We want a charcoal barbecue grill on wheels, with a lid and a side table, for families who cook for ten or so people on the patio. It's a mid-price product and we plan on 20,000 a year. One person rolls it out over paving and parks it so that it stays put. It has to pass an 800 mm garden gate. With the lid shut, keep it under 1.45 m long and 1.3 m high, and under 40 kg. It lives outdoors.

Give them at least 2,700 cm² of cooking surface, 750 to 1,000 mm off the ground, that carries 15 kg of food and pots. A 22 mm sausage mustn't drop through. They burn 2 kg of briquettes, though some will heap in 4 kg. With food in place they must be able to change the gap between coals and food by at least 80 mm, one-handed, with no more than 30 N at 2 kg of fuel, and it must stay where it's left. They also need to slow the fire, add fuel without clearing the food, and get the cold ash out without taking the grill apart. Lid-down cooking goes to 260 °C. The lid should lift with 50 N at most and stay open by itself. Up to 2 kg of cooked food needs a warm place that needn't be lifted out to reach the grill. The side table takes 10 kg anywhere, even on its outer edge, without bending for good or tipping the thing over. Add somewhere to hang three or more tools, and a bottle opener.

We're a sheet-metal and moulding works. All welding has to be done before coating, and after that the line has only hand tools. Our presses can't turn a hem inwards on a formed shell.

The designer's answer:

## What the brief fixes

- The gate limits the width across the direction of travel to 800 mm, handles included. A table on the front would break that, so it goes on one end.
- Cooking load is 150 N, fuel 20 N (40 N heaped), warm food 20 N, side table 100 N at its outer edge.
- Everything near the coals needs a coat that stands far more than 260 °C.
- 40 kg for a cart this size means sheet under 1 mm, with thicker steel only where loads enter.

## Changing the heat with food in place

| Option | At the brief's limits | Verdict |
|---|---|---|
| Raise the cooking grates | 15 kg of food plus about 5 kg of iron: 195 N, and pots move | loses |
| Raise the fuel by a notched lever | 92 N at the linkage needs 3:1 to reach 30 N, so a 45 mm stroke becomes a 140 mm hand sweep; a slip drops the coals | loses |
| Raise the fuel by a screw | 2 kg of fuel plus about 2.7 kg of tray and arms: 46 N; locks itself | chosen, though slow |

The tray rides on two cross rods, each welded between a pair of bell cranks. The long arms are 70 mm and swing 40° either side of level, so the stroke is 2 × 70 × sin 40° = 90 mm. The short legs are 35 mm and joined by a link, which moves 45 mm: 30 turns of an M10 × 1.5 crank.

Because the legs are half the arms, the link carries twice the lifted weight, 92 N. With dry friction of 0.45, thread and thrust washer take about 555 N mm. At the 55 mm crank throw that is 10 N. Pivots and the link's slot add to it; I estimate 17 N in all, to be tested. The thread's lead angle is 3°, below any likely friction angle, so the tray stays put.

The crank turns in a long stainless bush, which covers the working thread inside the firebox. A collar and a cross pin meet the bush's two ends and limit the travel. At the top, the tray's rim stops 56 mm under the grates.

## A firebox that can be closed round the lift

The arms turn on posts that point inwards from both end walls. A welded pair of arms cannot be threaded onto them in a finished box, so a one-piece or welded firebox loses. Four 0.8 mm panels are screwed together instead, with the second end going on last. The box is 770 × 486 × 295 mm, and the leg bolts pass through the same corners.

Each post stands on an 80 mm backing plate. The lid's hinges bolt through 2.5 mm corner angles, because the thin walls alone would yield under a hinge's moment.

## Grates, fuel and ash

Three cast-iron grates, 435 × 236 mm each, cover 710 × 435 mm. The bars stand 19.3 mm apart at the cooking face. A 15 kg pot across eight bars gives 19 N × 407 / 4 = 1,900 N mm a bar. On a section modulus of about 60 mm³ that is 32 MPa, low for cast iron.

The ledges' ends turn up, and stop the grates between faces 715 mm apart. The row of three is 708 mm long. At 420 °C over cold ledges it grows by 708 × 0.000012 × 400 = 3.4 mm, and castings 1 mm over size take 3 mm more, which leaves 0.6 mm. Front to back the ledges leave 438 − 435 = 3 mm, and the same heat takes 435 × 0.000012 × 400 = 2.1 mm. A casting more than 0.9 mm too long would press the ledges apart, so its length tolerance has to be settled with the foundry before release.

Fuel goes in through a front door with a 356 × 128 mm opening. A quarter turn of its handle frees a latch tongue, and the door falls forward to a stop at 90°.

Ash falls through 165 holes of 18 mm in the tray into a full-width drawer, which comes right out. Rotary vents in both ends of firebox and lid set the air. Each goes from shut to open in 40°, held by a spring washer.

## Lid and warm shelf

| Option | Why |
|---|---|
| One deep-drawn lid | about 265 mm deep, so several redraws and large tools; loses |
| Skin formed over two shallow ends | ends only 15 mm deep; they are coated first, then riveted in, so the brushed skin needs no masking; chosen |

The press cannot hem the skin's edge, so a rounded strip is welded behind it and stands 1 mm lower, where a hand meets it.

The lid with its fittings weighs about 7.5 kg. Its weight acts about 265 mm from the pins and the handle is at 594 mm: 74 × 265 / 594 = 33 N. It also raises the warming rack, which weighs 27 N with 2 kg of food and hangs 103 mm from the pins: 27 × 103 / 594 = 5 N more, so 38 N in all. At 90° it is past balance and the hinge halves meet.

The warming rack hangs on the lid and on two struts from the firebox. The four pivots make a parallelogram, so the rack stays level while it moves 151 mm back and 55 mm up.

## Cart and side table

Four 40 × 25 × 1 mm tube legs stand on two 204 mm wheels and two braked castors. Spacers inside the tubes stop the bolts crushing them. The table is at the wheel end, and its outer edge is 404 mm beyond the wheel line. The cart's roughly 350 N acts about 345 mm inside that line, so it tips near 300 N.

The brackets' flanges run the table's whole length, so both walls of every slat are welded down. A bent-wire rail carries four hooks, and the opener sits under a castor leg's screws.

## Materials and processes at 20,000 a year

| Pieces | Material | Process, and what it asks |
|---|---|---|
| End panels, lid ends, door, drawer pan, table slats | DC01, 0.8 (pan 0.6) | drawn; generous radii, no undercuts, holes after forming |
| Front and rear panels, tray | DC01, 0.8 | blanked and folded; one thickness, corner reliefs |
| Grate ledges | DC01, 1.0 | blanked and folded |
| Lid skin; warming rack | stainless 430, 0.6; 0.8 | pressed; folded |
| Hinges, lift arms | DC01, 2.5 | stamped; holes clear of edges |
| Corner angles, door lugs, crank mount, link | S355, 2.5 | stamped; all but the lugs folded |
| Crank; door handle | S355; S235, 10 mm rod | bent, cross-drilled, chromed; straights between bends |
| Lid handle | stainless 304 tube, 25 × 1.2 | bent; wide radii |
| Legs, rails, cross rods | S235 tube | sawn, drilled as needed, welded |
| Pivot posts | C10C | cold headed |
| Grates | cast iron | sand cast, enamelled; 4° draft, even bars, 236 ± 1 mm wide over the enamel |
| Wheels; tyres | PP; EPDM | moulded; even walls, draft |

Firebox, lid ends and lift get a 550 °C silicone powder. Tray and drawer are enamelled, and the cart has plain powder.

Bought: screws, nuts, rivets, pins and clips, washers, tube inserts, castors, thermometer, silicone bumpers, plugs, labels.

## Order of assembly

1. Weld the sub-assemblies, then coat them.
2. Fit vents to the end panels; pin the link to the arms.
3. Stand one end panel, add the lift, the front with door and crank, the rear, then the second end.
4. Fit the crank's inner washer and split pin; screw the corners.
5. Bolt on legs, bottom shelf, axle, wheels, castors and side table.
6. Slide in the drawer; add tray, struts, grates and warming rack.
7. Rivet and fit out the lid, pin it on, and push the rack's rod through.

## Check against the brief

| Target | Verdict |
|---|---|
| 800 mm gate | met: 672 mm with the crank in, about 722 mm at worst with it out |
| 1.45 m long, 1.3 m high | met: 1,293 and 1,159 mm |
| 40 kg | met by estimate, 33 to 36 kg; to be weighed |
| 2,700 cm², 750 to 1,000 mm high | met: 3,090 cm² at 875 mm |
| 15 kg on the grates | met for the bars, 32 MPa; the ledges under them to be tested |
| 22 mm sausage | met between bars; at the ends, with the grates slid over to their stops, the rim's lip leaves √(16.5² + 9.2²) = 19 mm to the outer bar, and √(19.5² + 9.2²) = 21.6 mm if each grate is 1 mm short as well, so to be tested with the first castings. On plain ledges 5 mm lower they could slide and skew until a front corner opened to √(21² + 14²) = 25 mm, a miss |
| 80 mm, 30 N, stays put | 90 mm and self-locking, met; force to be tested |
| 4 kg of fuel heaped in | met for the cross rods when cold: spread evenly, fuel and tray put about 60 × 142 / 160 = 53 N on the front cross rod, and 53 × 747 / 8 on 75 mm³ is 66 MPa against a yield of 235; sag at coal heat isn't shown, and has to be tested with 4 kg alight |
| Slow the fire | the vents shut, but the lid sits on 2 mm bumpers unsealed, so it will not snuff the coals; how far it slows them has to be measured in a burn |
| Add fuel | met with the tray down, when 79 mm of the opening is clear above its rim; fully raised, the tray blocks the door |
| Cold ash | comes out without taking the grill apart, met; but the drawer has no out-stop, and a full one needs both hands. Dropped, it could spill embers on feet, a miss. Before release it needs a stop that holds it on its runners until a hand frees it. How to guide it that far has to be worked out: once clear of the rear panel's flanges it has 3.2 mm of play a side, and strips on the end walls close enough to guide it could jam it once coated |
| 260 °C | met by the coats on firebox and lid; the silicone bumpers on the rim, and the plain powder on legs and table beside the firebox, to be tested |
| Lid 50 N, stays open | about 38 N with the rack full, to be tested; rests at 90° |
| 2 kg kept warm, clear of the grill | met; the open rack still overhangs the rear 54 mm, 166 mm up |
| Table 10 kg | tipping met; bending to be tested, with about 110 MPa worked for one slat |
| Tools, opener | met, four hooks |
| Welding before coating, hand tools after | met |
| Rolled by one person, parked | two large wheels and two braked castors; to be tested on paving |
| Lives outdoors | coated, plated, enamelled or stainless; corrosion to be tested |
| Cost | not costed |

Other trade-offs: 30 turns is slow. The door latch has no adjustment, so its collar must be welded in a jig. The bottom shelf has one screw a leg. The model still lacks the drawer stop that must be added before release.

design.py (build123d, millimetres) builds the pieces and their assembly, and ends with product, the parts list, where each made piece names the folder of its shop programs. Its other words: bodies: what moves as one, the first standing still; joins: how the copies of a body hold; joints: a tree, each at 0 in the pose drawn; stops: copies that meet at the end of a range; loops: pins that close a linkage; rolls: how it runs on the floor; order: each copy with the way it comes from, and how far; show: about six seconds of the product at work; comes_out: pulls right out; along: threaded on before the wire is fixed; carries: the load of its use; yearly: how many are made in a year; spec: the ratings, loads, sizes and flows of such a product; turn: leaves its place by turning. Part 1 of 3:

FILE: design.py
"""Charcoal grill cart. The front faces -x and the wheel end -y. Panels, legs and lid are built on the cart's origin, the rest on their own."""
from math import cos, hypot, pi, radians, sin, tan

from build123d import *


# Firebox
X, Y = 243, 385  # half depth, half length
RIM, FLOOR = 885, 590
T, THIN, CLIP_T = 0.8, 0.6, 1.5  # panels, skins, small channels
ANGLE_T, ANGLE_R = 2.5, 4  # the angles that lead loads past the thin walls into the corners
LIP, FLANGE = 18, 38  # rim and runners, corner flanges
M5, M6 = 5.5, 6.6  # clearance holes
WASHER_T = 1.6  # M6
PIN, PIN_HOLE = 6, 6.4
BOLT_X = 223
CORNER_Z = (871, 849, 827)
LEG_BOLT_Z = (765, 669)
EMBOSS = 3  # depth of the pressed panels
PANEL_L, PANEL_W, PANEL_R, PANEL_Z = 372, 188, 5, 736
VENT_IN, VENT_OUT, VENT_ANGLE, VENT_TURN = 14, 52, 44, 40
VENT_T, VENT_TAB = 1, 20
BOX_VENT_Z, BOX_VENT_AT = 740, 337.5
LID_VENT_Z, LID_VENT_AT = 1023, 292.5
BUMPER_Y, BUMPER_HOLE = 376, 5
SLOT_TOP = 628  # of the drawer's slot
GRATE_L, GRATE_W, GRATE_H, GRATE_Z = 435, 236, 8, 867
BARS, BAR = 10, 6.5
LEDGE_L, LEDGE_T = 713, 1  # without the turned-up ends
DRAWER_W, DRAWER_H, FASCIA = 762, 21, 9
PULL_W, PULL_T, PULL_DROP, PULL_HEM, PULL_SLOT = 150, 1.2, 56, 3, (110, 30)
PULL_REACH, PULL_TAB = 140, 15  # its cheeks under the pan, and their tabs
OPENER_W, OPENER_T, OPENER_RISE, OPENER_HOOD, OPENER_LEAN = 56, 2.5, 30, 38, 70

# Fuel door
DOOR_W, DOOR_H, DOOR_DEEP, DOOR_Z = 380, 152, 18, 736
DOOR_LAP, BUSH_D, BUSH_BORE, BRIDGE_H, DOOR_OPEN = 12, 13, 10.2, 16, 90
DOOR_PIN_OUT, DOOR_PIN_DOWN, LUG_T, HEEL = 14, 10, 2.5, 17
RIB_Y = DOOR_W / 2 + LUG_T + 0.7  # inner face of the door's brackets
DOOR_PIN = (-X - DOOR_PIN_OUT, DOOR_Z - DOOR_H / 2 - DOOR_PIN_DOWN)
ROD, ROD_BEND, ROD_HOLE = 10, 15, 10.6  # crank and door handle
HANDLE_IN, HANDLE_OUT, HANDLE_ARM, HANDLE_ANGLE = 37, 34, 100, 55
TONGUE_AT, KEY_AT, KEY = 19.1, 29, 4  # behind the door's face
TONGUE_L, RAMP_L, RAMP_ANGLE = 70, 10, 20
COLLAR_D, COLLAR_T, WAVE_GAP = 22, 2, 0.6
LATCH_WAVE_D, LATCH_WAVE_BORE, LATCH_WAVE_T = 16, 10.2, 0.2  # wave spring washer 10 x 16 x 0.2
LATCH_GAP = 0.8  # that washer's working height: the coats take 0.1 of it, and the cross pin's play gives that back
GRIP_WIRE, GRIP_PITCH, GRIP_SWELL, GRIP_TURNS = 2.5, 6.6, 7, 12
GRIP_RADII = [(ROD + GRIP_WIRE) / 2 + round(GRIP_SWELL * max(sin(pi * (i - 1) / (2 * GRIP_TURNS - 3)), 0), 1) for i in range(2 * GRIP_TURNS)]  # by half turns

# Tray lift
PIVOT_X, PIVOT_Z = 80, 710
ARM, ARM_LEG, SWING, LINK_W, LINK_T = 70, 35, 40, 30, 2.5
POST_D, POST_H, POST_TAP, JOURNAL, JOURNAL_L = 18, 10.5, 12, 8, 9
POST_PLATE, POST_EDGE = 80, 18
ARM_PLAY, TRAY_PLAY = 1.5, 7  # each side, for welding and heat
WALL_Y = Y + EMBOSS - T  # inside of the pressed panel
ARM_Y = WALL_Y - CLIP_T - POST_H - ARM_PLAY  # outer face of the arms
TRAY_W, TRAY_L, TRAY_H, TRAY_OFF = 380, 630, 40, 18
TRAY_HOLE, TRAY_GRID = 18, (33, 36, 11, 5)  # in each bay between two runners
RUNNERS, RUNNER_PITCH, RUNNER_H, RUNNER_W, RUNNER_T, RUNNER_SLOT = 4, 192, 16, 14, 1, 11
STOP_AT, STOP_LEAD, STOP_SLOPE, STOP_FLANGE = 9, 20, 60, 14  # the tray's stops: in front of the front rod, the run and angle of their lead-in
RUNNER_YS = [(i - (RUNNERS - 1) / 2) * RUNNER_PITCH - RUNNER_W / 2 for i in range(RUNNERS)]
CRANK_Y, CRANK_Z, CRANK_TILT = -358, 722, 6
CRANK_AXIS = (cos(radians(CRANK_TILT)), 0, sin(radians(CRANK_TILT)))
CRANK_OUT, CRANK_THROW, CRANK_END = 30, 55, 135
PITCH, TURNS = 1.5, 30  # M10
THRUST_D, THRUST_T, CRANK_COTTER = 20, 2, 2.5  # M10 washer, split pin
PAD_AT, PAD_PLAY = 130, 0.3  # the link's pad, along the crank from the front panel
FRONT_PIN = (-PIVOT_X + ARM_LEG * sin(radians(SWING)), PIVOT_Z - ARM_LEG * cos(radians(SWING)))
FRONT_ROD = (-PIVOT_X + ARM * cos(radians(SWING)), PIVOT_Z + ARM * sin(radians(SWING)))
THRUST_AT = (PAD_AT - PAD_PLAY - THRUST_T, PAD_AT + LINK_T + PAD_PLAY)  # a washer on each side of the pad, each backed by a cross pin
PUSH_AT, PULL_AT = THRUST_AT[0] - KEY / 2, THRUST_AT[1] + THRUST_T + CRANK_COTTER / 2
CRANK_IN, MOUNT_AT = round(PULL_AT + 5), 66
GUIDE_D, GUIDE_OUT, NUT_AT, NUT_L = 16, 2.5, 18, 14  # the crank's bush, how far it stands out of the front panel, and its thread
GUIDE_L = GUIDE_OUT + PUSH_AT - KEY / 2 - TURNS * PITCH

# Lid
LID_Z, LID_CORNER, LID_FLANGE, LID_EDGE = 887, 35, 15, 3
ARCH_R, ARCH_X, ARCH_Z = 570, 70, 579
CROWN_W, CROWN_FROM, CROWN_ARC = 250, -19, 28.5  # the pressed panel, in degrees from the top of the arch
DIAL_AT, BADGE_AT, BADGE_L, BADGE_W, BADGE_R, BADGE_T = -13, -23.5, 110, 42, 8, 1.5
TRIM_Z, TRIM_H, TRIM_T, TRIM_TAB, RIVET_X, RIVET_PITCH, RIVET_HOLE = 965, 42, 2, 17, -232, 30, 3.4
TRIM_PLAY = 0.25  # at each end, for bending and coat
SKIN_RIVETS = [(x, LID_FLANGE - 6.5 - Y, z) for x, heights in ((-X, (910, 1020)), (X, (1000, 1085))) for z in heights]
BAIL_D, BAIL_WALL, BAIL_BEND, BAIL_Y, BAIL_OUT = 25, 1.2, 42, 190, 83
CUP_D, CUP_H = 36, 6
HINGE_OUT, HINGE_Y, HINGE_Z, HINGE_T, HINGE_W, LID_OPEN = 22, 330, 881, 2.5, 35.5, 90
HINGE_X = X + HINGE_OUT
UPPER_BOLTS, LOWER_BOLTS = (25, 47), (-21, -43)  # above the pin
LID_ANGLE_Z, LID_ANGLE_H, BOX_ANGLE_H = 939, 82, 62
LID_LIP_L = 2 * (Y - LID_FLANGE - 2)
RACK_X, RACK_Z = 162, 929  # pivot in the lid
STRUT_X, STRUT_Z, STRUT_T = 130, 866, 2  # pivot in the firebox
RACK_PIN = (STRUT_X - HINGE_X, STRUT_Z - HINGE_Z)  # from the rack's pivot, so that the four pivots make a parallelogram
STRUT_L = hypot(RACK_X - HINGE_X, RACK_Z - HINGE_Z)
TAB_Y = Y - LIP - 4
STRUT_Y = TAB_Y - CLIP_T / 2 - 0.65  # outer face
RACK_Y, RACK_H, RACK_RIM = STRUT_Y - STRUT_T - 1, 58, 18
RACK_SPACER_L = round(Y - EMBOSS - T - RACK_Y - 1, 1)  # leaves the rack 1 of play

# Cart
LEG_W, LEG_D, LEG_WALL, LEG_TOP, LEG_FOOT = 40, 25, 1, 792, 82
NUT_HOLE, NUT_HEAD = 9.2, 1.5  # M6 rivet nut, with room for the coat
WELD_NUT_H, WELD_NUT_HOLE = 8, 12.5  # M10
TUBE_WALL, ROD_FIT = 1.5, 10.5  # cross rods and spacers
RAIL_W, RAIL_H, RAIL_WALL, RAIL_X, RAIL_Z = 20, 30, 0.8, 189, 123
RAIL_Y = Y - NUT_HEAD - RAIL_W / 2
PLUG_HEAD = 3
RAIL_END = X - PLUG_HEAD
SLAT_W, SLAT_H, BOTTOM_H, SLAT_PITCH, SLATS = 62, 15, 12, 130, 5
SHELF_Z, SHELF_L, SHELF_PITCH, SHELF_SLATS = 810, 496, 117, 4
SHELF_START = -Y - EMBOSS - 1 - SLAT_W / 2
SHELF_EDGE = SHELF_START - (SHELF_SLATS - 1) * SHELF_PITCH - SLAT_W / 2
BRACKET_T, BRACKET_ROOT, BRACKET_TIP, BRACKET_BOLT_Z = 1.2, 108, 47, (780, 697)
BRACKET_FLANGE, BRACKET_RELIEF = 22, 4
HOOK_WIRE, EYE_R, EYE_PITCH, EYE_X, EYE_DOWN = 4, 5.5, 4.2, 166, 8.5
HOOK_DROP, HOOK_R, HOOK_ANGLE, HOOK_TIP = 46, 8, 150, 12
HOOK_HEAD, HOOK_SPLAY = (6, 3), 6
EYE_TURNS, HOOK_TOP = 1.25 - HOOK_SPLAY / 360, EYE_R + 3
EYE_RISE = EYE_TURNS * EYE_PITCH
WHEEL_R, WHEEL_W, WHEEL_X, SEAT_R, SEAT_W = 102, 46, 271, 82, 38
TREADS, SHOULDER, SPOKES, HUB_OUT = 36, 12, 8, 7
STRETCH = 1  # of the tyre's radius on the rim
TREAD_DEEP, TREAD_DRAFT = 1, 30  # shallow, sloped grooves leave a mould of four segments
AXLE_L, AXLE_THREAD = 586, 14
CASTOR_H, CASTOR_R, CASTOR_W, CASTOR_TRAIL, CASTOR_PLATE, CASTOR_HEX = 87, 37.5, 62, 26, 2.5, 7
CASTOR_LEG_FOOT = CASTOR_H + WELD_NUT_H + CASTOR_PLATE
LEG_Y = Y + LEG_D / 2

UP, DOWN = (Align.CENTER, Align.CENTER, Align.MIN), (Align.CENTER, Align.CENTER, Align.MAX)
SIDES = (-1, 1)


def bent_line(points, radius):
    """Straights through the points, with an arc at each corner."""
    points = [Vector(p) for p in points]
    start = points[0]
    with BuildLine() as line:
        for before, corner, after in zip(points, points[1:], points[2:]):
            come, go = (corner - before).normalized(), (after - corner).normalized()
            setback = radius * tan(radians(come.get_angle(go)) / 2)
            Line(start, corner - come * setback)
            start = TangentArc(corner - come * setback, corner + go * setback, tangent=come) @ 1
        Line(start, points[-1])
    return line.line


def folded(plane, points, width, t, r=None):
    """A strip of sheet whose middle follows the points, bent to an inside radius r (t if not given)."""
    with BuildPart() as strip:
        with BuildSketch(plane):
            trace(bent_line(points, (r or t) + t / 2), line_width=t)
        extrude(amount=width / 2, both=True)
    return strip.part


def plate(plane, points, radius, t):
    """An outline with rounded corners, t thick about the plane. radius: one for all corners, or a third number at a point."""
    with BuildPart() as flat:
        with BuildSketch(plane) as outline:
            Polygon(*[p[:2] for p in points], align=None)
            for p in points:
                if r := p[2] if len(p) > 2 else radius:
                    fillet(outline.vertices().sort_by_distance(p[:2])[0], r)
        extrude(amount=t / 2, both=True)
    return flat.part


def holes(plane, d, points, deep=100):
    """Round punches that reach deep to both sides of the plane."""
    with BuildPart() as punches:
        with BuildSketch(plane):
            with Locations(*points):
                Circle(d / 2)
        extrude(amount=deep, both=True)
    return punches.part


def sectors(plane, angle, first):
    """Punches for the four openings of a vent."""
    with BuildPart() as punches:
        with BuildSketch(plane):
            with PolarLocations(0, 4, first):
                Polygon((0, 0), *[(2 * VENT_OUT, s * 2 * VENT_OUT * tan(radians(angle / 2))) for s in SIDES], align=None)
            Circle(VENT_OUT, mode=Mode.INTERSECT)
            Circle(VENT_IN, mode=Mode.SUBTRACT)
        extrude(amount=10, both=True)
    return punches.part


def pan(length, width, deep, corner, edge, inset=0):
    """The form of a drawn pan that stands on z = 0: its outside, or with inset its inside."""
    with BuildPart() as form:
        with BuildSketch(Plane.XY.offset(inset)):
            RectangleRounded(length - 2 * inset, width - 2 * inset, corner - inset)
        extrude(amount=deep - inset)
        fillet(form.faces().sort_by(Axis.Z)[0].edges(), edge - inset)
    return form.part


def bent_rod(points, radius, d, wall=0):
    with BuildPart() as rod:
        with BuildSketch(Plane(points[0], z_dir=Vector(points[1]) - Vector(points[0]))):
            Circle(d / 2)
            if wall:
                Circle(d / 2 - wall, mode=Mode.SUBTRACT)
        sweep(path=bent_line(points, radius))
    return rod.part


def box_tube(plane, w, h, wall, length):
    with BuildPart() as tube:
        with BuildSketch(plane):
            RectangleRounded(w, h, 2 * wall)
            RectangleRounded(w - 2 * wall, h - 2 * wall, wall, mode=Mode.SUBTRACT)
        extrude(amount=length / 2, both=True)
    return tube.part


def ring(d, bore, length):
    with BuildPart() as piece:
        Cylinder(d / 2, length, align=UP)
        Cylinder(bore / 2, length, align=UP, mode=Mode.SUBTRACT)
    return piece.part


def turned(*points):
    with BuildPart() as piece:
        with BuildSketch(Plane.XZ):
            Polygon(*points, align=None)
        revolve(axis=Axis.Z)
    return piece.part


# ---- Firebox

def end_panel_form(inset=0):
    """A trough with a raised panel. Its upper lip is the rim, its lower lip the drawer's runner."""
    face = Plane.XZ.offset(Y - inset)
    with BuildPart() as form:
        with BuildSketch(face):
            with Locations((0, (FLOOR + RIM) / 2)):
                Rectangle(2 * X, RIM - FLOOR - 2 * inset)
        extrude(amount=inset - LIP)
        fillet(form.edges().filter_by(Axis.X).group_by(Axis.Y)[0], 3 * T - inset)
        with BuildSketch(face):
            with Locations((0, PANEL_Z)):
                RectangleRounded(PANEL_L + 2 * EMBOSS, PANEL_W + 2 * EMBOSS, PANEL_R + EMBOSS)
        extrude(amount=EMBOSS, taper=45)
    return form.part


def vent(y, z, first):
    return sectors(Plane.XZ.offset(y).shift_origin((0, -y, z)), VENT_ANGLE, first)


END_PANEL_HOLES = ((M6, Y, [(s * BOLT_X, z) for s in SIDES for z in CORNER_Z + LEG_BOLT_Z]),
                   (M6, Y + EMBOSS, [(-PIVOT_X, PIVOT_Z)]), (M5, Y + EMBOSS, [(0, BOX_VENT_Z)]))
BUMPERS = [(s * BOLT_X, -BUMPER_Y) for s in SIDES]


def make_end_panel():
    with BuildPart() as panel:
        add(end_panel_form())
        add(end_panel_form(T), mode=Mode.SUBTRACT)
        add(vent(Y, BOX_VENT_Z, BOX_VENT_AT), mode=Mode.SUBTRACT)
        for d, y, points in END_PANEL_HOLES:
            add(holes(Plane.XZ.offset(y), d, points, 5), mode=Mode.SUBTRACT)
        add(holes(Plane.XY.offset(RIM), BUMPER_HOLE, BUMPERS, 5), mode=Mode.SUBTRACT)
    return panel.part


def make_strut_bracket():
    """Hangs under the rim and carries the strut of the warming rack"""
    top = RIM - T - CLIP_T / 2
    with BuildPart() as bracket:
        add(folded(Plane.YZ, [(3 - Y, top), (-TAB_Y, top), (-TAB_Y, STRUT_Z - 10)], 24, CLIP_T))
        add(holes(Plane.XZ.offset(TAB_Y), PIN_HOLE, [(0, STRUT_Z)], 5), mode=Mode.SUBTRACT)
    return bracket.part


def long_panel(low):
    """Front or rear wall, from low up to the rim, with flanges that lie inside the end panels."""
    wall, side = -X + T / 2, Y - 1.5 * T
    with BuildPart() as panel:
        add(folded(Plane.XZ, [(LIP - X, low + T / 2), (wall, low + T / 2), (wall, RIM - T / 2), (LIP - X, RIM - T / 2)], 2 * (Y - LIP - 1), T))
        add(folded(Plane.XY.offset((low + RIM) / 2), [(FLANGE - X, -side), (wall, -side), (wall, side), (FLANGE - X, side)], RIM - low - 6, T))
        add(holes(Plane.XZ, M6, [(-BOLT_X, z) for z in CORNER_Z + LEG_BOLT_Z], Y), mode=Mode.SUBTRACT)
    return panel.part


LOWER_HINGE_BOLTS = [(s * HINGE_Y, HINGE_Z + z) for s in SIDES for z in LOWER_BOLTS]
UPPER_HINGE_BOLTS = [(s * HINGE_Y, HINGE_Z + z) for s in SIDES for z in UPPER_BOLTS]


def make_front_panel():
    face = Plane.YZ.offset(-X)
    with BuildPart() as panel:
        add(long_panel(SLOT_TOP))
        with BuildSketch(face):
            with Locations((0, DOOR_Z)):
                RectangleRounded(DOOR_W - 2 * DOOR_LAP, DOOR_H - 2 * DOOR_LAP, DOOR_LAP)
        extrude(amount=T, mode=Mode.SUBTRACT)
        add(holes(face, GUIDE_D + 1.5, [(CRANK_Y, CRANK_Z)]), mode=Mode.SUBTRACT)
    return panel.part


def make_rear_panel():
    with BuildPart() as panel:
        add(long_panel(FLOOR))
        add(holes(Plane.YZ.offset(-X), M6, LOWER_HINGE_BOLTS), mode=Mode.SUBTRACT)
    return panel.part


def hinge_angle(reach, short, high, bolts):
    """Lies in a rear corner, with its origin there. It leads the hinge's moment into the end wall, and turns over for the other end."""
    t = ANGLE_T
    with BuildPart() as angle:
        add(folded(Plane.XY, [(-short, t / 2), (-t / 2, t / 2), (-t / 2, reach + 10)], high, t, ANGLE_R))
        add(holes(Plane.YZ, M6, [(reach, s * z) for s in SIDES for z in bolts], t), mode=Mode.SUBTRACT)
    return angle.part


def make_box_angle():
    with BuildPart() as angle:
        add(hinge_angle(Y - 2 * T - HINGE_Y, X - T - BOLT_X + 10, BOX_ANGLE_H, [HINGE_Z + LOWER_BOLTS[0] - CORNER_Z[1]]))
        add(holes(Plane.XZ, M6, [(BOLT_X + T - X, z - CORNER_Z[1]) for z in CORNER_Z], ANGLE_T), mode=Mode.SUBTRACT)
    return angle.part


def make_grate_ledge():
    """A Z under the rim of the long walls, clear of the hinges' angles: it carries the grates from end to end, and centres them.
    Its seat turns up at both ends, to stop them from sliding"""
    top, riser, seat = RIM - T - LEDGE_T / 2, -GRATE_L / 2 - 2, GRATE_Z - LEDGE_T / 2
    stop = LEDGE_L / 2 + 1.5 * LEDGE_T
    with BuildPart() as ledge:
        add(folded(Plane.XZ, [(2 - X, top), (riser, top), (riser, seat), (riser + 16, seat)], LEDGE_L, LEDGE_T))
        for s in SIDES:
            add(folded(Plane.YZ.offset(riser + 10), [(s * (LEDGE_L / 2 - 5), seat), (s * stop, seat), (s * stop, GRATE_Z + GRATE_H - 1)], 12, LEDGE_T))
    return ledge.part


def make_deflector():
    """Sheds ash away from the drawer's runner, and keeps the drawer from tipping"""
    wall, low = -Y + 1.5 * T, FLOOR + DRAWER_H + 3
    return folded(Plane.YZ, [(wall, low + 24), (wall, low + 12), (wall + 24, low)], 2 * (X - FLANGE - 3), T)


def make_grate():
    """Bars run from ledge to ledge, with one tie across the middle"""
    pitch, slot = (GRATE_W - BAR) / (BARS - 1), (GRATE_L - 3 * BAR) / 2
    with BuildPart() as grate:
        with BuildSketch():
            RectangleRounded(GRATE_L, GRATE_W, 8)
        extrude(amount=-GRATE_H, taper=4)
        with BuildSketch(Plane.XY.offset(-GRATE_H)):
            with GridLocations(slot + BAR, pitch, 2, BARS - 1):
                RectangleRounded(slot + 1.4, pitch - BAR + 1.4, 6)
        extrude(amount=GRATE_H, taper=4, mode=Mode.SUBTRACT)
    return grate.part


DRAWER_L = 2 * X + FASCIA - 2 * T - 2


def drawer_form(inset=0):
    return pan(DRAWER_L, DRAWER_W, DRAWER_H, 20, 4, inset)


def make_ash_drawer():
    with BuildPart() as drawer:
        add(drawer_form())
        add(drawer_form(THIN), mode=Mode.SUBTRACT)
    return drawer.part


def make_drawer_front():
    """Its upper lip stops on the front panel."""
    face, low, high = -X - FASCIA + T / 2, FLOOR - 4, SLOT_TOP + 4
    return folded(Plane.XZ, [(-X, low), (face, low), (face, high), (-X, high)], DRAWER_W - 10, T)

def make_drawer_pull():
    """Hangs under the middle of the drawer's front, with a slot for a gloved hand and a hemmed bar to grip. Two cheeks brace it to the pan's floor"""
    t, r = PULL_T, PULL_HEM + PULL_T / 2
    side, low, high, step, top = PULL_W / 2 + 1.5 * t, 6 - PULL_DROP, -5, FASCIA + 4, T - 2 * t  # the cheeks step round the front's lower lip
    with BuildPart() as pull:
        with BuildSketch(Plane.XZ):
            with BuildLine():
                face = Line((-t / 2, 20), (-t / 2, r - PULL_DROP))
                hem = JernArc(face @ 1, face % 1, r, 180)
                PolarLine(hem @ 1, 8, 90)
            trace(line_width=t)
        extrude(amount=PULL_W / 2, both=True)
        fillet(pull.edges().filter_by(Axis.X).group_by(Axis.Z)[-1], 6)
        add(folded(Plane.XY.offset((low + high) / 2), [(4, -side), (-t / 2, -side), (-t / 2, side), (4, side)], high - low, t))
        cheek = [(4, high, 0), (4, low, 0), (step, low), (PULL_REACH, -10), (PULL_REACH, top, 0), (step, top, 0), (step, high, 2)]
        for s in SIDES:
            add(plate(Plane.XZ.offset(-s * side), cheek, 5, t))
            add(folded(Plane.YZ.offset((step + PULL_REACH) / 2), [(s * side, high), (s * side, T - t / 2), (s * (side + PULL_TAB), T - t / 2)], PULL_REACH - step, t))
        with BuildSketch(Plane.YZ):
            with Locations((0, -10 - PULL_SLOT[1] / 2)):
                RectangleRounded(*PULL_SLOT, 12)
        extrude(amount=-t, mode=Mode.SUBTRACT)
    return pull.part


def make_vent_disc():
    """Drawn shut. The tab stands out through one opening, as grip and stop."""
    t, edge = VENT_T, Plane.YZ.rotated((0, 0, VENT_ANGLE / 2)).offset(VENT_OUT - 2 - VENT_TAB / 2)
    with BuildPart() as disc:
        add(ring(2 * VENT_OUT + 12, M5, t))
        add(sectors(Plane.XY, VENT_ANGLE - 2, 45), mode=Mode.SUBTRACT)
        with Locations(edge):
            Box(8, 4 * t, VENT_TAB + 3, mode=Mode.SUBTRACT)
        add(folded(edge, [(-6, t / 2), (-t / 2 - 0.05, t / 2), (-t / 2 - 0.05, 11)], VENT_TAB, t))
    return disc.part

def make_bottle_opener():
    """Lies under the screws of a castor leg, flush with its front. The window in its hood takes a 32 mm crown cap from below, and the bottle is pushed down"""
    t, half, strap, (upper, lower) = OPENER_T, OPENER_W / 2, (LEG_W - OPENER_W) / 2, LEG_BOLT_Z
    hood = Plane((-t / 2, 0, upper + OPENER_RISE), x_dir=(0, 1, 0), z_dir=(cos(radians(OPENER_LEAN)), 0, sin(radians(OPENER_LEAN))))
    with BuildPart() as opener:
        add(folded(Plane.XZ, [(-t / 2, upper), (-t / 2, upper + OPENER_RISE), tuple(hood.from_local_coords((0, OPENER_HOOD)))[::2]], OPENER_W, t))
        fillet(opener.edges().filter_by(Axis((0, 0, 0), hood.z_dir)), 6)
        add(plate(Plane.YZ.offset(-t / 2), [(-half, upper, 0), (strap - 12, upper - 30), (strap - 12, lower - 11), (strap + 12, lower - 11), (strap + 12, upper - 30), (half, upper, 0)], 8, t))
        with BuildSketch(hood):
            with Locations((0, 21)):
                RectangleRounded(32, 18, 6)
        extrude(amount=t, both=True, mode=Mode.SUBTRACT)
        add(holes(Plane.YZ, M6, [(strap, z) for z in LEG_BOLT_Z]), mode=Mode.SUBTRACT)
    return opener.part


# ---- Fuel door

def door_form(inset=0):
    return pan(DOOR_W, DOOR_H, DOOR_DEEP, 16, 3, inset)


def make_door():
    with BuildPart() as door:
        add(door_form())
        add(door_form(T), mode=Mode.SUBTRACT)
        add(holes(Plane.XY, ROD_HOLE, [(0, 0)]), mode=Mode.SUBTRACT)
    return door.part


def make_door_bush():
    """The handle's wave washer draws the tongue flat against its inner end"""
    return ring(BUSH_D, BUSH_BORE, TONGUE_AT - T)


def make_door_bridge():
    """A hat across the inside of the door, which holds the bush's inner end"""
    foot, top, wall = T / 2, BRIDGE_H - T / 2, 15
    with BuildPart() as bridge:
        add(folded(Plane.XZ, [(-wall - 12, foot), (-wall, foot), (-wall, top), (wall, top), (wall, foot), (wall + 12, foot)], DOOR_H - 8, T))
        add(holes(Plane.XY, BUSH_D + 0.2, [(0, 0)]), mode=Mode.SUBTRACT)
    return bridge.part


def make_right_door_bracket():
    """A rib beside the door, with its origin on the pin. Its tab stops the lug's heel, and its length spreads that moment over the panel"""
    t, wall, top, low, tab = CLIP_T, DOOR_PIN_OUT, DOOR_H + DOOR_PIN_DOWN, 5 - HEEL, 1 - HEEL + CLIP_T / 2
    with BuildPart() as bracket:
        add(plate(Plane.XZ.offset(t / 2), [(wall - 4, top, 0), (wall - 4, low, 0), (1, low, 0), (1, -9, 1), (-8, -7), (-8, 8), (wall - 9, top, 3)], 5, t))
        add(folded(Plane.XY.offset((low + top) / 2), [(wall - 4, -t / 2), (wall - t / 2, -t / 2), (wall - t / 2, -14)], top - low, t))
        add(folded(Plane.YZ.offset((wall - 3) / 2), [(-t / 2, low), (-t / 2, tab), (7, tab)], wall - 5, t))
        add(holes(Plane.XZ, PIN_HOLE, [(0, 0)]), mode=Mode.SUBTRACT)
    return bracket.part


def make_left_door_bracket():
    return mirror(make_right_door_bracket(), Plane.XZ)


def make_door_lug():
    """Its heel meets the bracket's tab when the door is level."""
    with BuildPart() as lug:
        add(plate(Plane.XZ, [(-1, 80), (-1, 24), (-HEEL, 3, 2), (-HEEL, -1, 1), (-8, -1, 1), (-6, -8), (8, -8), (12, 10), (12, 80)], 4, LUG_T))
        add(holes(Plane.XZ, PIN_HOLE, [(0, 0)]), mode=Mode.SUBTRACT)
    return lug.part


HANDLE_PATH = [(HANDLE_IN, 0, 0), (-HANDLE_OUT, 0, 0), (-HANDLE_OUT - HANDLE_ARM * cos(radians(HANDLE_ANGLE)), 0, -HANDLE_ARM * sin(radians(HANDLE_ANGLE)))]


def make_door_handle():
    with BuildPart() as handle:
        add(bent_rod(HANDLE_PATH, ROD_BEND, ROD))
        chamfer([e for f in handle.faces().filter_by(GeomType.PLANE) for e in f.edges()], 1)
        add(holes(Plane.XZ, KEY, [(KEY_AT, 0)]), mode=Mode.SUBTRACT)
    return handle.part


def make_latch_tongue():
    """A channel, keyed to the handle by a spring pin. Its bent tip rides behind the front panel and draws the door in"""
    t, side, reach = CLIP_T, 11.25, TONGUE_L - 4
    tip = (t / 2 + RAMP_L * sin(radians(RAMP_ANGLE)), TONGUE_L + RAMP_L * cos(radians(RAMP_ANGLE)))
    with BuildPart() as tongue:
        add(folded(Plane.XY, [(17, -side), (t / 2, -side), (t / 2, side), (17, side)], 2 * reach, t))
        add(plate(Plane.XZ, [(0, -12, 0), (17, -12), (17, 12), (10, reach), (0, reach, 0)], 3, 40), mode=Mode.INTERSECT)
        add(folded(Plane.XZ, [(t / 2, reach), (t / 2, TONGUE_L), tip], 16, t))
        fillet(tongue.edges().filter_by(lambda e: abs(e.length - t) < 0.01).group_by(Axis.Z)[-1], 3)
        add(holes(Plane.YZ, ROD + 0.2, [(0, 0)]), mode=Mode.SUBTRACT)
        add(holes(Plane.XZ, KEY + 0.2, [(KEY_AT - TONGUE_AT, 0)]), mode=Mode.SUBTRACT)
    return tongue.part


def make_collar():
    return ring(COLLAR_D, ROD + 0.1, COLLAR_T)


def make_grip():
    """A barrel of open coils, wound half a turn at a time; the end coils lie on the rod."""
    points, centre = [], 0
    for i, r in enumerate(GRIP_RADII):
        centre += (GRIP_RADII[i - 1] - r) * (-1) ** i
        points += [(centre + r * cos(pi * a), r * sin(pi * a), GRIP_PITCH * a / 2) for a in (i + k / 8 for k in range(8))]
    with BuildPart() as grip:
        with BuildLine() as path:
            Spline(*points, (GRIP_RADII[0], 0, GRIP_PITCH * GRIP_TURNS))
        with BuildSketch(Plane(path.line @ 0, z_dir=path.line % 0)):
            Circle(GRIP_WIRE / 2)
        sweep(is_frenet=True)
    return grip.part


# ---- Tray lift

CRANK_PATH = [(0, 0, CRANK_IN), (0, 0, -CRANK_OUT), (CRANK_THROW, 0, -CRANK_OUT), (CRANK_THROW, 0, -CRANK_END)]
CRANK_THREAD = CRANK_IN - NUT_AT + 2 * PITCH
CRANK_HOLES = ((KEY, PUSH_AT), (CRANK_COTTER, PULL_AT))


def make_crank():
    with BuildPart() as crank:
        add(bent_rod(CRANK_PATH, ROD_BEND, ROD))
        chamfer([e for f in crank.faces().filter_by(GeomType.PLANE) for e in f.edges()], 1)
        for d, z in CRANK_HOLES:
            add(holes(Plane.XZ, d, [(0, z)]), mode=Mode.SUBTRACT)
    return crank.part


def make_crank_mount():
    """An angle under the nuts of the leg's two screws. Its face holds the bush, and is square to the crank"""
    t, half, side, eye = ANGLE_T, 25, 2 * T + ANGLE_T / 2 - Y - CRANK_Y, X - BOLT_X
    face = Plane((0, side, 0)).rotated((0, -CRANK_TILT, 0))
    high, low = (z - CRANK_Z for z in LEG_BOLT_Z)
    heel = [(*tuple(face.from_local_coords((MOUNT_AT - 10, 0, s * half)))[::2], 0) for s in SIDES]
    with BuildPart() as mount:
        add(plate(Plane.XZ.offset(-side), [(eye - 11, high + 11), (eye - 11, low - 11), (eye + 9, low - 11), *heel, (eye + 9, high + 11)], 6, t))
        add(folded(face, [(MOUNT_AT - 10, 0), (MOUNT_AT - t / 2, 0), (MOUNT_AT - t / 2, 16 - side)], 2 * half, t, ANGLE_R))
        add(holes(Plane.YZ.rotated((0, -CRANK_TILT, 0)), GUIDE_D + 0.2, [(0, 0)]), mode=Mode.SUBTRACT)
        add(holes(Plane.XZ, M6, [(eye, high), (eye, low)]), mode=Mode.SUBTRACT)
    return mount.part


def make_crank_bush():
    """The crank's nut. Its plain ends guide the crank, and cover all the thread that works inside the firebox. The collar stops on one end, the spring pin on the other"""
    with BuildPart() as bush:
        add(ring(GUIDE_D, ROD_FIT, GUIDE_L))
        with Locations((0, 0, GUIDE_OUT + NUT_AT)):
            add(ring(GUIDE_D, ROD, NUT_L))
    return bush.part


def make_post_plate():
    """Spreads the post's moment over the thin wall, away from the vent"""
    with BuildPart() as backing:
        with BuildSketch():
            with Locations((POST_PLATE / 2 - POST_EDGE, 0)):
                RectangleRounded(POST_PLATE, POST_PLATE, 10)
            Circle(M6 / 2, mode=Mode.SUBTRACT)
        extrude(amount=CLIP_T)
    return backing.part


def make_pivot_post():
    """Projection welded to its plate; the arm turns on its journal. One post on each wall also takes a screw from outside"""
    with BuildPart() as post:
        Cylinder(POST_D / 2, POST_H, align=UP)
        Cylinder(JOURNAL / 2, POST_H + JOURNAL_L, align=UP)
        chamfer(post.edges().sort_by(Axis.Z)[-1], 0.5)
        Cylinder(2.5, POST_H + JOURNAL_L, align=UP, mode=Mode.SUBTRACT)
        Cylinder(3, POST_TAP, align=UP, mode=Mode.SUBTRACT)
    return post.part


def make_lift_arm():
    """A bell crank: the long arm takes the cross rod, the short leg the tie link"""
    with BuildPart() as arm:
        add(plate(Plane.XZ, [(-12, 12, 12), (-12, -ARM_LEG - 9), (9, -ARM_LEG - 9), (16, -11), (ARM + 11, -11, 10), (ARM + 11, 12, 10)], 8, LINK_T))
        for d, at in ((JOURNAL + 0.6, (0, 0)), (ROD + 0.1, (ARM, 0)), (PIN_HOLE, (0, -ARM_LEG))):
            add(holes(Plane.XZ, d, [at]), mode=Mode.SUBTRACT)
    return arm.part


def make_cross_rod():
    return ring(ROD, ROD - 2 * TUBE_WALL, 2 * ARM_Y)


def make_tray_stop():
    """A fin on the tray's end wall, with its origin level with the rods. Its tip stops on the front arm and just passes the rim.
    Its lower slope rides down the arm and centres the tray from anywhere between the walls; its upper slope leads it out"""
    t, tip, drop = CLIP_T, ARM_Y - LINK_T - TRAY_PLAY - TRAY_L / 2, STOP_LEAD * tan(radians(STOP_SLOPE))
    root, low, high = 4, RUNNER_H + 2, RUNNER_H + TRAY_H - 2
    with BuildPart() as stop:
        add(plate(Plane.YZ, [(root, high, 0), (root, low, 0), (root + 2, low, 1), (root + 6, -drop), (tip - STOP_LEAD, -drop), (tip, 0), (tip, 12), (root + 4, high)], 3, t))
        add(folded(Plane.XY.offset((low + high) / 2), [(0, root), (0, t / 2), (-STOP_FLANGE, t / 2)], high - low, t))
    return stop.part


LINK_AT = (FRONT_PIN[0], -ARM_Y - 0.5 - LINK_T / 2, FRONT_PIN[1])


def make_tie_link():
    """Joins the legs of both arms. The crank passes through a slot in its pad, which takes up the arc"""
    end, edge, half, t = 2 * PIVOT_X + 9, LINK_W / 2, 20, LINK_T
    pad = Plane(Vector(-X, LINK_AT[1], CRANK_Z) + Vector(CRANK_AXIS) * PAD_AT - Vector(LINK_AT)).rotated((0, -CRANK_TILT, 0))
    riser = [tuple(pad.from_local_coords((u, 0, v)))[::2] for u, v in ((20, half), (7, half), (7, -half - 4), (-6, -half - 4))]
    with BuildPart() as link:
        add(plate(Plane.XZ, [(-40, -edge), (end, -edge), (end, edge), (-33, edge, 4), (*riser[0], 6), (*riser[1], 0), (*riser[2], 1.5), (*riser[3], 4)], 8, t))
        add(folded(pad, [(12, 0), (t / 2, 0), (t / 2, CRANK_Y - LINK_AT[1] + 14)], 2 * half, t, ANGLE_R))
        with BuildSketch(Plane(pad.location * Plane.YZ.location)):
            with Locations((CRANK_Y - LINK_AT[1], 0)):
                SlotCenterToCenter(13, ROD + 2 * ARM_PLAY, rotation=90)
        extrude(amount=t, mode=Mode.SUBTRACT)
        add(holes(Plane.XZ, PIN_HOLE, [(0, 0), (2 * PIVOT_X, 0)]), mode=Mode.SUBTRACT)
    return link.part


def make_tray_runner():
    """A rib across the tray's floor, with its origin on the front rod. It hooks under the rear rod and drops over the front one"""
    t, slot, rear, long = RUNNER_T, RUNNER_SLOT / 2, 2 * PIVOT_X, TRAY_W - 10
    start, end, top = TRAY_OFF - long / 2, TRAY_OFF + long / 2, RUNNER_H - 3
    fork = [(-16, -7), (-slot - 2, -7, 1), (-slot, 0, 0), (-slot, slot, 5), (slot, slot, 5), (slot, 0, 0), (slot + 2, -7, 1), (16, -7), (26, 2)]
    claw = [(rear - 34, 2), (rear - 14, -14), (rear + 4, -14), (rear + 4, -slot, 1), (rear - slot - 1, -slot, 5), (rear - slot - 1, slot, 5)]
    with BuildPart() as runner:
        add(plate(Plane.XZ, [(start, top, 0), (start, slot), *fork, *claw, (end, slot), (end, top, 0)], 3, t))
        add(folded(Plane.YZ.offset(TRAY_OFF), [(0, top), (0, RUNNER_H - t / 2), (RUNNER_W, RUNNER_H - t / 2)], long, t))
    return runner.part


def make_charcoal_tray():
    with BuildPart() as tray:
        for plane, span, width in ((Plane.XZ, TRAY_W, TRAY_L), (Plane.YZ, TRAY_L, TRAY_W)):
            side = (span - T) / 2
            add(folded(plane, [(-side, TRAY_H), (-side, T / 2), (side, T / 2), (side, TRAY_H)], width - 6, T))
        add(holes(Plane.XY, TRAY_HOLE, [bay * hole for bay in GridLocations(0, RUNNER_PITCH, 1, RUNNERS - 1) for hole in GridLocations(*TRAY_GRID)]), mode=Mode.SUBTRACT)
    return tray.part


# ---- Lid

def arch(inset, crown, low, top_corner, low_corner):
    """The lid's outline from the end: inset at front and rear, crown under the arch, from the height low."""
    with BuildSketch() as outline:
        with Locations((ARCH_X, ARCH_Z)):
            Circle(ARCH_R - crown)
        with Locations((0, low)):
            Rectangle(2 * (X - inset), ARCH_R, align=(Align.CENTER, Align.MIN), mode=Mode.INTERSECT)
        fillet(outline.vertices().sort_by(Axis.Y)[2:], top_corner)
        if low_corner:
            fillet(outline.vertices().sort_by(Axis.Y)[:2], low_corner)
    return outline.sketch


def on_arch(angle, rise=0):
    return Pos(ARCH_X, 0, ARCH_Z) * Rot(0, angle, 0) * Pos(0, 0, ARCH_R + rise)


def skin_form(inset=0):
    with BuildPart() as crown:
        with BuildSketch(Plane(on_arch(CROWN_FROM, -inset) * Plane.YZ.location)):
            Trapezoid(CROWN_W + 6 * EMBOSS, 2 * EMBOSS, 33.7)
        revolve(axis=Axis((ARCH_X, 0, ARCH_Z), (0, 1, 0)), revolution_arc=CROWN_ARC)
        chamfer(crown.edges().filter_by(Axis.Y).sort_by(SortBy.LENGTH)[:2], 5)
    with BuildPart() as form:
        with BuildSketch(Plane.XZ):
            add(arch(inset, inset, LID_Z, LID_CORNER - inset, 0))
        extrude(amount=Y - TRIM_T, both=True)
        add(crown.part)
    return form.part


BAIL_BOLTS = [(s * BAIL_Y, TRIM_Z) for s in SIDES]
DIAL_HOLE = 8.5


def make_lid_skin():
    with BuildPart() as skin:
        add(skin_form())
        add(skin_form(THIN), mode=Mode.SUBTRACT)
        add(holes(Plane.YZ.offset(-X), M6, BAIL_BOLTS), mode=Mode.SUBTRACT)
        add(holes(Plane.YZ.offset(X), M6, UPPER_HINGE_BOLTS), mode=Mode.SUBTRACT)
        for x, y, z in SKIN_RIVETS:
            add(holes(Plane.YZ.offset(x), RIVET_HOLE, [(s * y, z) for s in SIDES]), mode=Mode.SUBTRACT)
        add(holes(Plane(on_arch(DIAL_AT)), DIAL_HOLE, [(0, 0)]), mode=Mode.SUBTRACT)
    return skin.part


def make_lid_lip():
    """Backs the skin's cut edge and stands 1 below it, so that a hand meets its round heel."""
    wall, low = 1.5 * THIN - X, LID_Z - 1 + THIN / 2
    return folded(Plane.XZ, [(wall, low + 10), (wall, low), (wall + 6, low)], LID_LIP_L, THIN, 1.2)


def lid_end_form(inset=0):
    """A shallow pan with a sunk panel. It is coated first, and its flange is then riveted inside the skin."""
    face, wall = Plane.XZ.offset(Y - inset), THIN + inset
    with BuildPart() as form:
        with BuildSketch(face):
            add(arch(wall, wall, LID_Z + inset, LID_CORNER - wall, 8 - inset))
        extrude(amount=inset - LID_FLANGE)
        fillet(form.faces().sort_by(Axis.Y)[0].edges(), LID_EDGE - inset)
        for step in (0, EMBOSS):
            with BuildSketch(face.offset(-step)):
                add(arch(30 + step, 35 + step, LID_Z + 26 + step, 11 - step, 11 - step))
        loft(mode=Mode.SUBTRACT)
    return form.part


RIVETS = [(RIVET_X, TRIM_Z + s * RIVET_PITCH / 2) for s in SIDES]
LID_END_HOLES = ((M5, Y - EMBOSS, [(0, LID_VENT_Z)]), (PIN_HOLE, Y - EMBOSS, [(RACK_X, RACK_Z)]), (RIVET_HOLE, Y, RIVETS))
NOTCH = [(y - Y, LID_ANGLE_Z + s * (LID_ANGLE_H / 2 + 2)) for y, s in ((3.5, -1), (25, -1), (25, 1), (3.5, 1))]  # in the rear flange, for the hinge's angle


def make_right_lid_end():
    with BuildPart() as end:
        add(lid_end_form())
        add(lid_end_form(T), mode=Mode.SUBTRACT)
        add(vent(Y, LID_VENT_Z, LID_VENT_AT), mode=Mode.SUBTRACT)
        add(plate(Plane.YZ.offset(X), NOTCH, 2, 6), mode=Mode.SUBTRACT)
        for d, y, points in LID_END_HOLES:
            add(holes(Plane.XZ.offset(y), d, points), mode=Mode.SUBTRACT)
        for x, y, z in SKIN_RIVETS:
            add(holes(Plane.YZ.offset(x), RIVET_HOLE, [(y, z)], 5), mode=Mode.SUBTRACT)
    return end.part


def make_left_lid_end():
    return mirror(make_right_lid_end(), Plane.XZ)


def make_lid_angle():
    return hinge_angle(Y - T - HINGE_Y, 28, LID_ANGLE_H, [HINGE_Z + z - LID_ANGLE_Z for z in UPPER_BOLTS])


def make_lid_trim():
    """Leads the handle's twist to the lid's ends. Its thickness is"""
    face, side = -X - TRIM_T / 2, Y + TRIM_PLAY + TRIM_T / 2
    with BuildPart() as trim:
        add(folded(Plane.XY.offset(TRIM_Z), [(TRIM_TAB - X, -side), (face, -side), (face, side), (TRIM_TAB - X, side)], TRIM_H, TRIM_T))
        add(holes(Plane.YZ.offset(-X), M6, BAIL_BOLTS), mode=Mode.SUBTRACT)
        add(holes(Plane.XZ, RIVET_HOLE, RIVETS, 2 * Y), mode=Mode.SUBTRACT)
    return trim.part


BAIL_PATH = [(0, -BAIL_Y, 0), (-BAIL_OUT, -BAIL_Y, 0), (-BAIL_OUT, BAIL_Y, 0), (0, BAIL_Y, 0)]


def make_lid_handle():
    return bent_rod(BAIL_PATH, BAIL_BEND, BAIL_D, BAIL_WALL)


def cup_form(inset=0):
    with BuildPart() as form:
        with Locations((0, 0, inset)):
            Cylinder(CUP_D / 2 - inset, CUP_H - inset, align=UP)
        fillet(form.edges().sort_by(Axis.Z)[0], 3 - inset)
    return form.part


def make_handle_cup():
    with BuildPart() as cup:
        add(cup_form())
        add(cup_form(THIN), mode=Mode.SUBTRACT)
        add(holes(Plane.XY, M6, [(0, 0)]), mode=Mode.SUBTRACT)
    return cup.part


def make_badge():
    """A plain plate, rolled to the arch."""
    with BuildPart() as badge:
        with BuildSketch(Plane.XZ):
            with Locations((0, -ARCH_R)):
                Circle(ARCH_R + BADGE_T)
                Circle(ARCH_R, mode=Mode.SUBTRACT)
        extrude(amount=BADGE_L, both=True)
        with BuildSketch():
            RectangleRounded(BADGE_W, BADGE_L, BADGE_R)
        extrude(amount=5, both=True, mode=Mode.INTERSECT)
    return badge.part

def hinge_half(width, outline, bolts):
    """A channel on the rear wall, with its origin on the pin."""
    web, side = -HINGE_OUT + HINGE_T / 2, (width - HINGE_T) / 2
    with BuildPart() as half:
        add(folded(Plane.XY, [(40, -side), (web, -side), (web, side), (40, side)], 140, HINGE_T, 2))
        add(plate(Plane.XZ, outline, 3, 60), mode=Mode.INTERSECT)
        add(holes(Plane.XZ, PIN_HOLE, [(0, 0)]), mode=Mode.SUBTRACT)
        add(holes(Plane.YZ.offset(web), M6, [(0, z) for z in bolts], HINGE_T), mode=Mode.SUBTRACT)
    return half.part


def make_lower_hinge():
    return hinge_half(HINGE_W, [(-HINGE_OUT, 3, 0), (-HINGE_OUT, -51, 0), (-15, -51), (25, -5), (0, 14, 8), (-15, 3)], LOWER_BOLTS)


def make_upper_hinge():
    """Its heel lands on the lower half's web when the lid is past its balance."""
    heel = HINGE_T - HINGE_OUT
    return hinge_half(HINGE_W - 9, [(-HINGE_OUT, 57, 0), (-HINGE_OUT, 14, 0), (-16, 14, 1), (-1, heel), (16, heel), (29, -3), (-15, 57)], UPPER_BOLTS)


def make_warming_rack():
    """A slotted shelf with a rim at front and rear, and its origin on the pivot rod"""
    front, rear, top, side = RACK_PIN[0] - 14, 30, RACK_H - T / 2, RACK_Y - T / 2
    with BuildPart() as rack:
        add(folded(Plane.YZ, [(-side, -30), (-side, top), (side, top), (side, -30)], 400, T))
        cheek = [(front + 3, RACK_H, 0), (front + 3, RACK_PIN[1] - 10), (RACK_PIN[0] + 14, RACK_PIN[1] - 10), (RACK_PIN[0] + 35, 25), (-35, 25), (-14, -10), (rear - 3, -10), (rear - 3, RACK_H, 0)]
        add(plate(Plane.XZ, cheek, 8, 2 * Y), mode=Mode.INTERSECT)
        add(folded(Plane.XZ, [(front, RACK_H + RACK_RIM), (front, top), (rear, top), (rear, RACK_H + RACK_RIM)], 2 * RACK_Y - 6, T))
        with BuildSketch(Plane.XY.offset(RACK_H)):
            with Locations(((front + rear) / 2, 0)):
                with GridLocations(80, 26, 2, 26):
                    SlotOverall(68, 16)
        extrude(amount=-T, mode=Mode.SUBTRACT)
        add(holes(Plane.XZ, PIN_HOLE, [(0, 0), RACK_PIN], Y), mode=Mode.SUBTRACT)
    return rack.part


def make_rack_spacer():
    """Stands on the lid's end round the rod, and keeps the rack and its pins clear of the lid's flange"""
    return ring(ROD, ROD - 2 * TUBE_WALL, RACK_SPACER_L)

def make_rack_strut():
    with BuildPart() as strut:
        with BuildSketch():
            with Locations((STRUT_L / 2, 0)):
                SlotCenterToCenter(STRUT_L, 15)
            with Locations((0, 0), (STRUT_L, 0)):
                Circle(PIN_HOLE / 2, mode=Mode.SUBTRACT)
        extrude(amount=STRUT_T)
    return strut.part


RACK_ROD_L, ROD_HEAD, COTTER_END, COTTER = 2 * (Y - EMBOSS) + 5, (9, 2), 3.2, 1.6


def headed_pin(length, head):
    with BuildPart() as pin:
        Cylinder(PIN / 2, length, align=DOWN)
        Cylinder(head[0] / 2, head[1], align=UP)
        chamfer(pin.edges().sort_by(Axis.Z)[0], 0.3)
        add(holes(Plane.YZ, COTTER, [(0, COTTER_END - length)]), mode=Mode.SUBTRACT)
    return pin.part


def make_rack_rod():
    return headed_pin(RACK_ROD_L, ROD_HEAD)


# ---- Cart

def leg(foot, side, end):
    """side: -1 front, 1 rear. end: -1 at the wheels, 1 at the castors."""
    inner = Plane.XZ.offset(end * LEG_D / 2)
    with BuildPart() as tube:
        add(box_tube(Plane.XY.offset((foot + LEG_TOP) / 2), LEG_W, LEG_D, LEG_WALL, LEG_TOP - foot))
        add(holes(Plane.XZ, M6, [(0, z) for z in LEG_BOLT_Z]), mode=Mode.SUBTRACT)
        add(holes(inner, ROD_FIT, [(0, z) for z in LEG_BOLT_Z], 3), mode=Mode.SUBTRACT)
        add(holes(inner, NUT_HOLE, [(0, RAIL_Z)], 3), mode=Mode.SUBTRACT)
        if end < 0:
            add(holes(Plane.YZ, ROD_FIT, [(0, WHEEL_R)]), mode=Mode.SUBTRACT)
            add(holes(Plane.YZ.offset(side * LEG_W / 2), NUT_HOLE, [(0, z) for z in BRACKET_BOLT_Z], 3), mode=Mode.SUBTRACT)
    return tube.part


def make_front_wheel_leg():
    return leg(LEG_FOOT, -1, -1)


def make_rear_wheel_leg():
    return leg(LEG_FOOT, 1, -1)


def make_castor_leg():
    return leg(CASTOR_LEG_FOOT, 0, 1)


def make_leg_spacer():
    """Stands inside the tube, so that the screw cannot crush it. Its mouth is welded in and dressed flush"""
    return ring(ROD, ROD - 2 * TUBE_WALL, LEG_D - LEG_WALL)


def make_rail_spacer():
    return ring(ROD, ROD - 2 * TUBE_WALL, RAIL_W - RAIL_WALL)


def make_leg_cap():
    with BuildPart() as cap:
        with BuildSketch():
            RectangleRounded(LEG_W, LEG_D, 2 * LEG_WALL)
        extrude(amount=T)
    return cap.part


def make_castor_plate():
    with BuildPart() as foot:
        with BuildSketch():
            RectangleRounded(LEG_W, LEG_D, 2 * LEG_WALL)
            Circle(WELD_NUT_HOLE / 2, mode=Mode.SUBTRACT)
        extrude(amount=CASTOR_PLATE)
    return foot.part


def make_end_rail():
    with BuildPart() as rail:
        add(box_tube(Plane.YZ, RAIL_W, RAIL_H, RAIL_WALL, 2 * RAIL_END))
        add(holes(Plane.XZ, M6, [(s * BOLT_X, 0) for s in SIDES]), mode=Mode.SUBTRACT)
        add(holes(Plane.XZ.offset(RAIL_W / 2), ROD_FIT, [(s * BOLT_X, 0) for s in SIDES], 3), mode=Mode.SUBTRACT)
    return rail.part


LONG_RAIL_L, DRAIN = 2 * RAIL_Y - RAIL_W, 4


def make_long_rail():
    with BuildPart() as rail:
        add(box_tube(Plane.XZ, RAIL_W, RAIL_H, RAIL_WALL, LONG_RAIL_L))
        add(holes(Plane.XY.offset(-RAIL_H / 2), DRAIN, [(0, 0)], 3), mode=Mode.SUBTRACT)  # vents the weld
    return rail.part


def make_bottom_slat():
    side = (SLAT_W - THIN) / 2
    return folded(Plane.YZ, [(-side, -BOTTOM_H), (-side, -THIN / 2), (side, -THIN / 2), (side, -BOTTOM_H)], 2 * RAIL_X - RAIL_W, THIN, 1.2)


def slat_form(inset=0):
    return pan(SHELF_L, SLAT_W, SLAT_H, 5, 2, inset)


def make_shelf_slat():
    with BuildPart() as slat:
        add(slat_form())
        add(slat_form(T), mode=Mode.SUBTRACT)
    return slat.part


def make_hook_slat():
    with BuildPart() as slat:
        add(make_shelf_slat())
        add(holes(Plane.XZ.offset(-SLAT_W / 2), M6, [(s * EYE_X, EYE_DOWN) for s in SIDES], 3), mode=Mode.SUBTRACT)
    return slat.part


def make_front_bracket():
    """Its origin is on the leg's middle, under the slats. Its flange runs from over the leg's cap to the shelf's edge, and both walls of every slat are welded to it"""
    t, relief, root, tip = BRACKET_T, BRACKET_RELIEF, LEG_D / 2 - 2, SHELF_EDGE + LEG_Y
    end = tip + relief  # of the long bend
    with BuildPart() as bracket:
        add(plate(Plane.YZ.offset(-t / 2), [(root, -relief, 0), (end, -relief, 0), (end, -BRACKET_TIP, 0), (-root, -BRACKET_ROOT), (root, -BRACKET_ROOT)], 4, t))
        add(folded(Plane.XZ.offset(-(root + end) / 2), [(-t / 2, -10), (-t / 2, -t / 2), (BRACKET_FLANGE, -t / 2)], root - end, t))
        with Locations((BRACKET_FLANGE, end, 0)):
            Box(BRACKET_FLANGE - t, relief, t, align=Align.MAX)
        add(folded(Plane.XY.offset(-(BRACKET_TIP + relief) / 2), [(-t / 2, tip + 10), (-t / 2, tip + t / 2), (8, tip + t / 2)], BRACKET_TIP - relief, t))
        add(holes(Plane.YZ, M6, [(0, z - SHELF_Z + SLAT_H) for z in BRACKET_BOLT_Z]), mode=Mode.SUBTRACT)
    return bracket.part


def make_rear_bracket():
    return mirror(make_front_bracket(), Plane.YZ)


def hook(top):
    """A J of wire that hangs from the height top, turns away from the shelf and ends in a knob."""
    with BuildPart() as wire:
        with BuildLine(Plane.YZ) as path:
            stem = Line((0, top), (0, -HOOK_DROP))
            bend = CenterArc((-HOOK_R, -HOOK_DROP), HOOK_R, 0, -HOOK_ANGLE)
            PolarLine(bend @ 1, HOOK_TIP, 270 - HOOK_ANGLE)
        with BuildSketch(Plane.XY.offset(top)):
            Circle(HOOK_WIRE / 2)
        sweep(path=path.line)
        with Locations(Plane(path.line @ 1, z_dir=path.line % 1)):
            Cylinder(HOOK_HEAD[0] / 2, HOOK_HEAD[1], align=DOWN)
    return wire.part


def make_hook():
    return hook(HOOK_TOP)


def make_hook_rail():
    """One wire: a hook, an eye round each screw, and the rail between."""
    with BuildPart() as rail:
        with BuildLine() as eye:
            Helix(EYE_PITCH, EYE_RISE, EYE_R, center=(0, 0, 0))
        with BuildSketch(Plane(eye.line @ 0, z_dir=eye.line % 0)):
            Circle(HOOK_WIRE / 2)
        sweep(is_frenet=True)
    with BuildPart() as wire:
        with Locations(Location((EYE_X, 0, 0), (0, -HOOK_SPLAY, 0))):
            add(Plane.XZ * rail.part)
            add(Pos(EYE_R, 0, 0) * hook(0))
        mirror(about=Plane.YZ)
        with Locations(Location((0, -EYE_RISE, EYE_R), (0, 90, 0))):
            Cylinder(HOOK_WIRE / 2, 2 * EYE_X)
    return wire.part


def make_axle():
    with BuildPart() as axle:
        Cylinder(ROD / 2, AXLE_L)
        chamfer(axle.edges().filter_by(GeomType.CIRCLE), 1)
    return axle.part


def bead(seat):
    """The tyre's rib, and the rim's groove for it"""
    return turned((seat + 1, -1.8), (seat - 1.5, -1.1), (seat - 1.5, 1.1), (seat + 1, 1.8))


def tyre_section(inset):
    w = WHEEL_W / 2
    with BuildPart() as carcass:
        with BuildSketch(Plane.XZ) as section:
            Polygon((SEAT_R - STRETCH, -SEAT_W / 2), (SEAT_R + 3, -w), (WHEEL_R - inset, -w), (WHEEL_R - inset, w), (SEAT_R + 3, w), (SEAT_R - STRETCH, SEAT_W / 2), align=None)
            fillet(section.vertices().group_by(Axis.X)[-1], SHOULDER - inset)
        revolve(axis=Axis.Z)
    return carcass.part
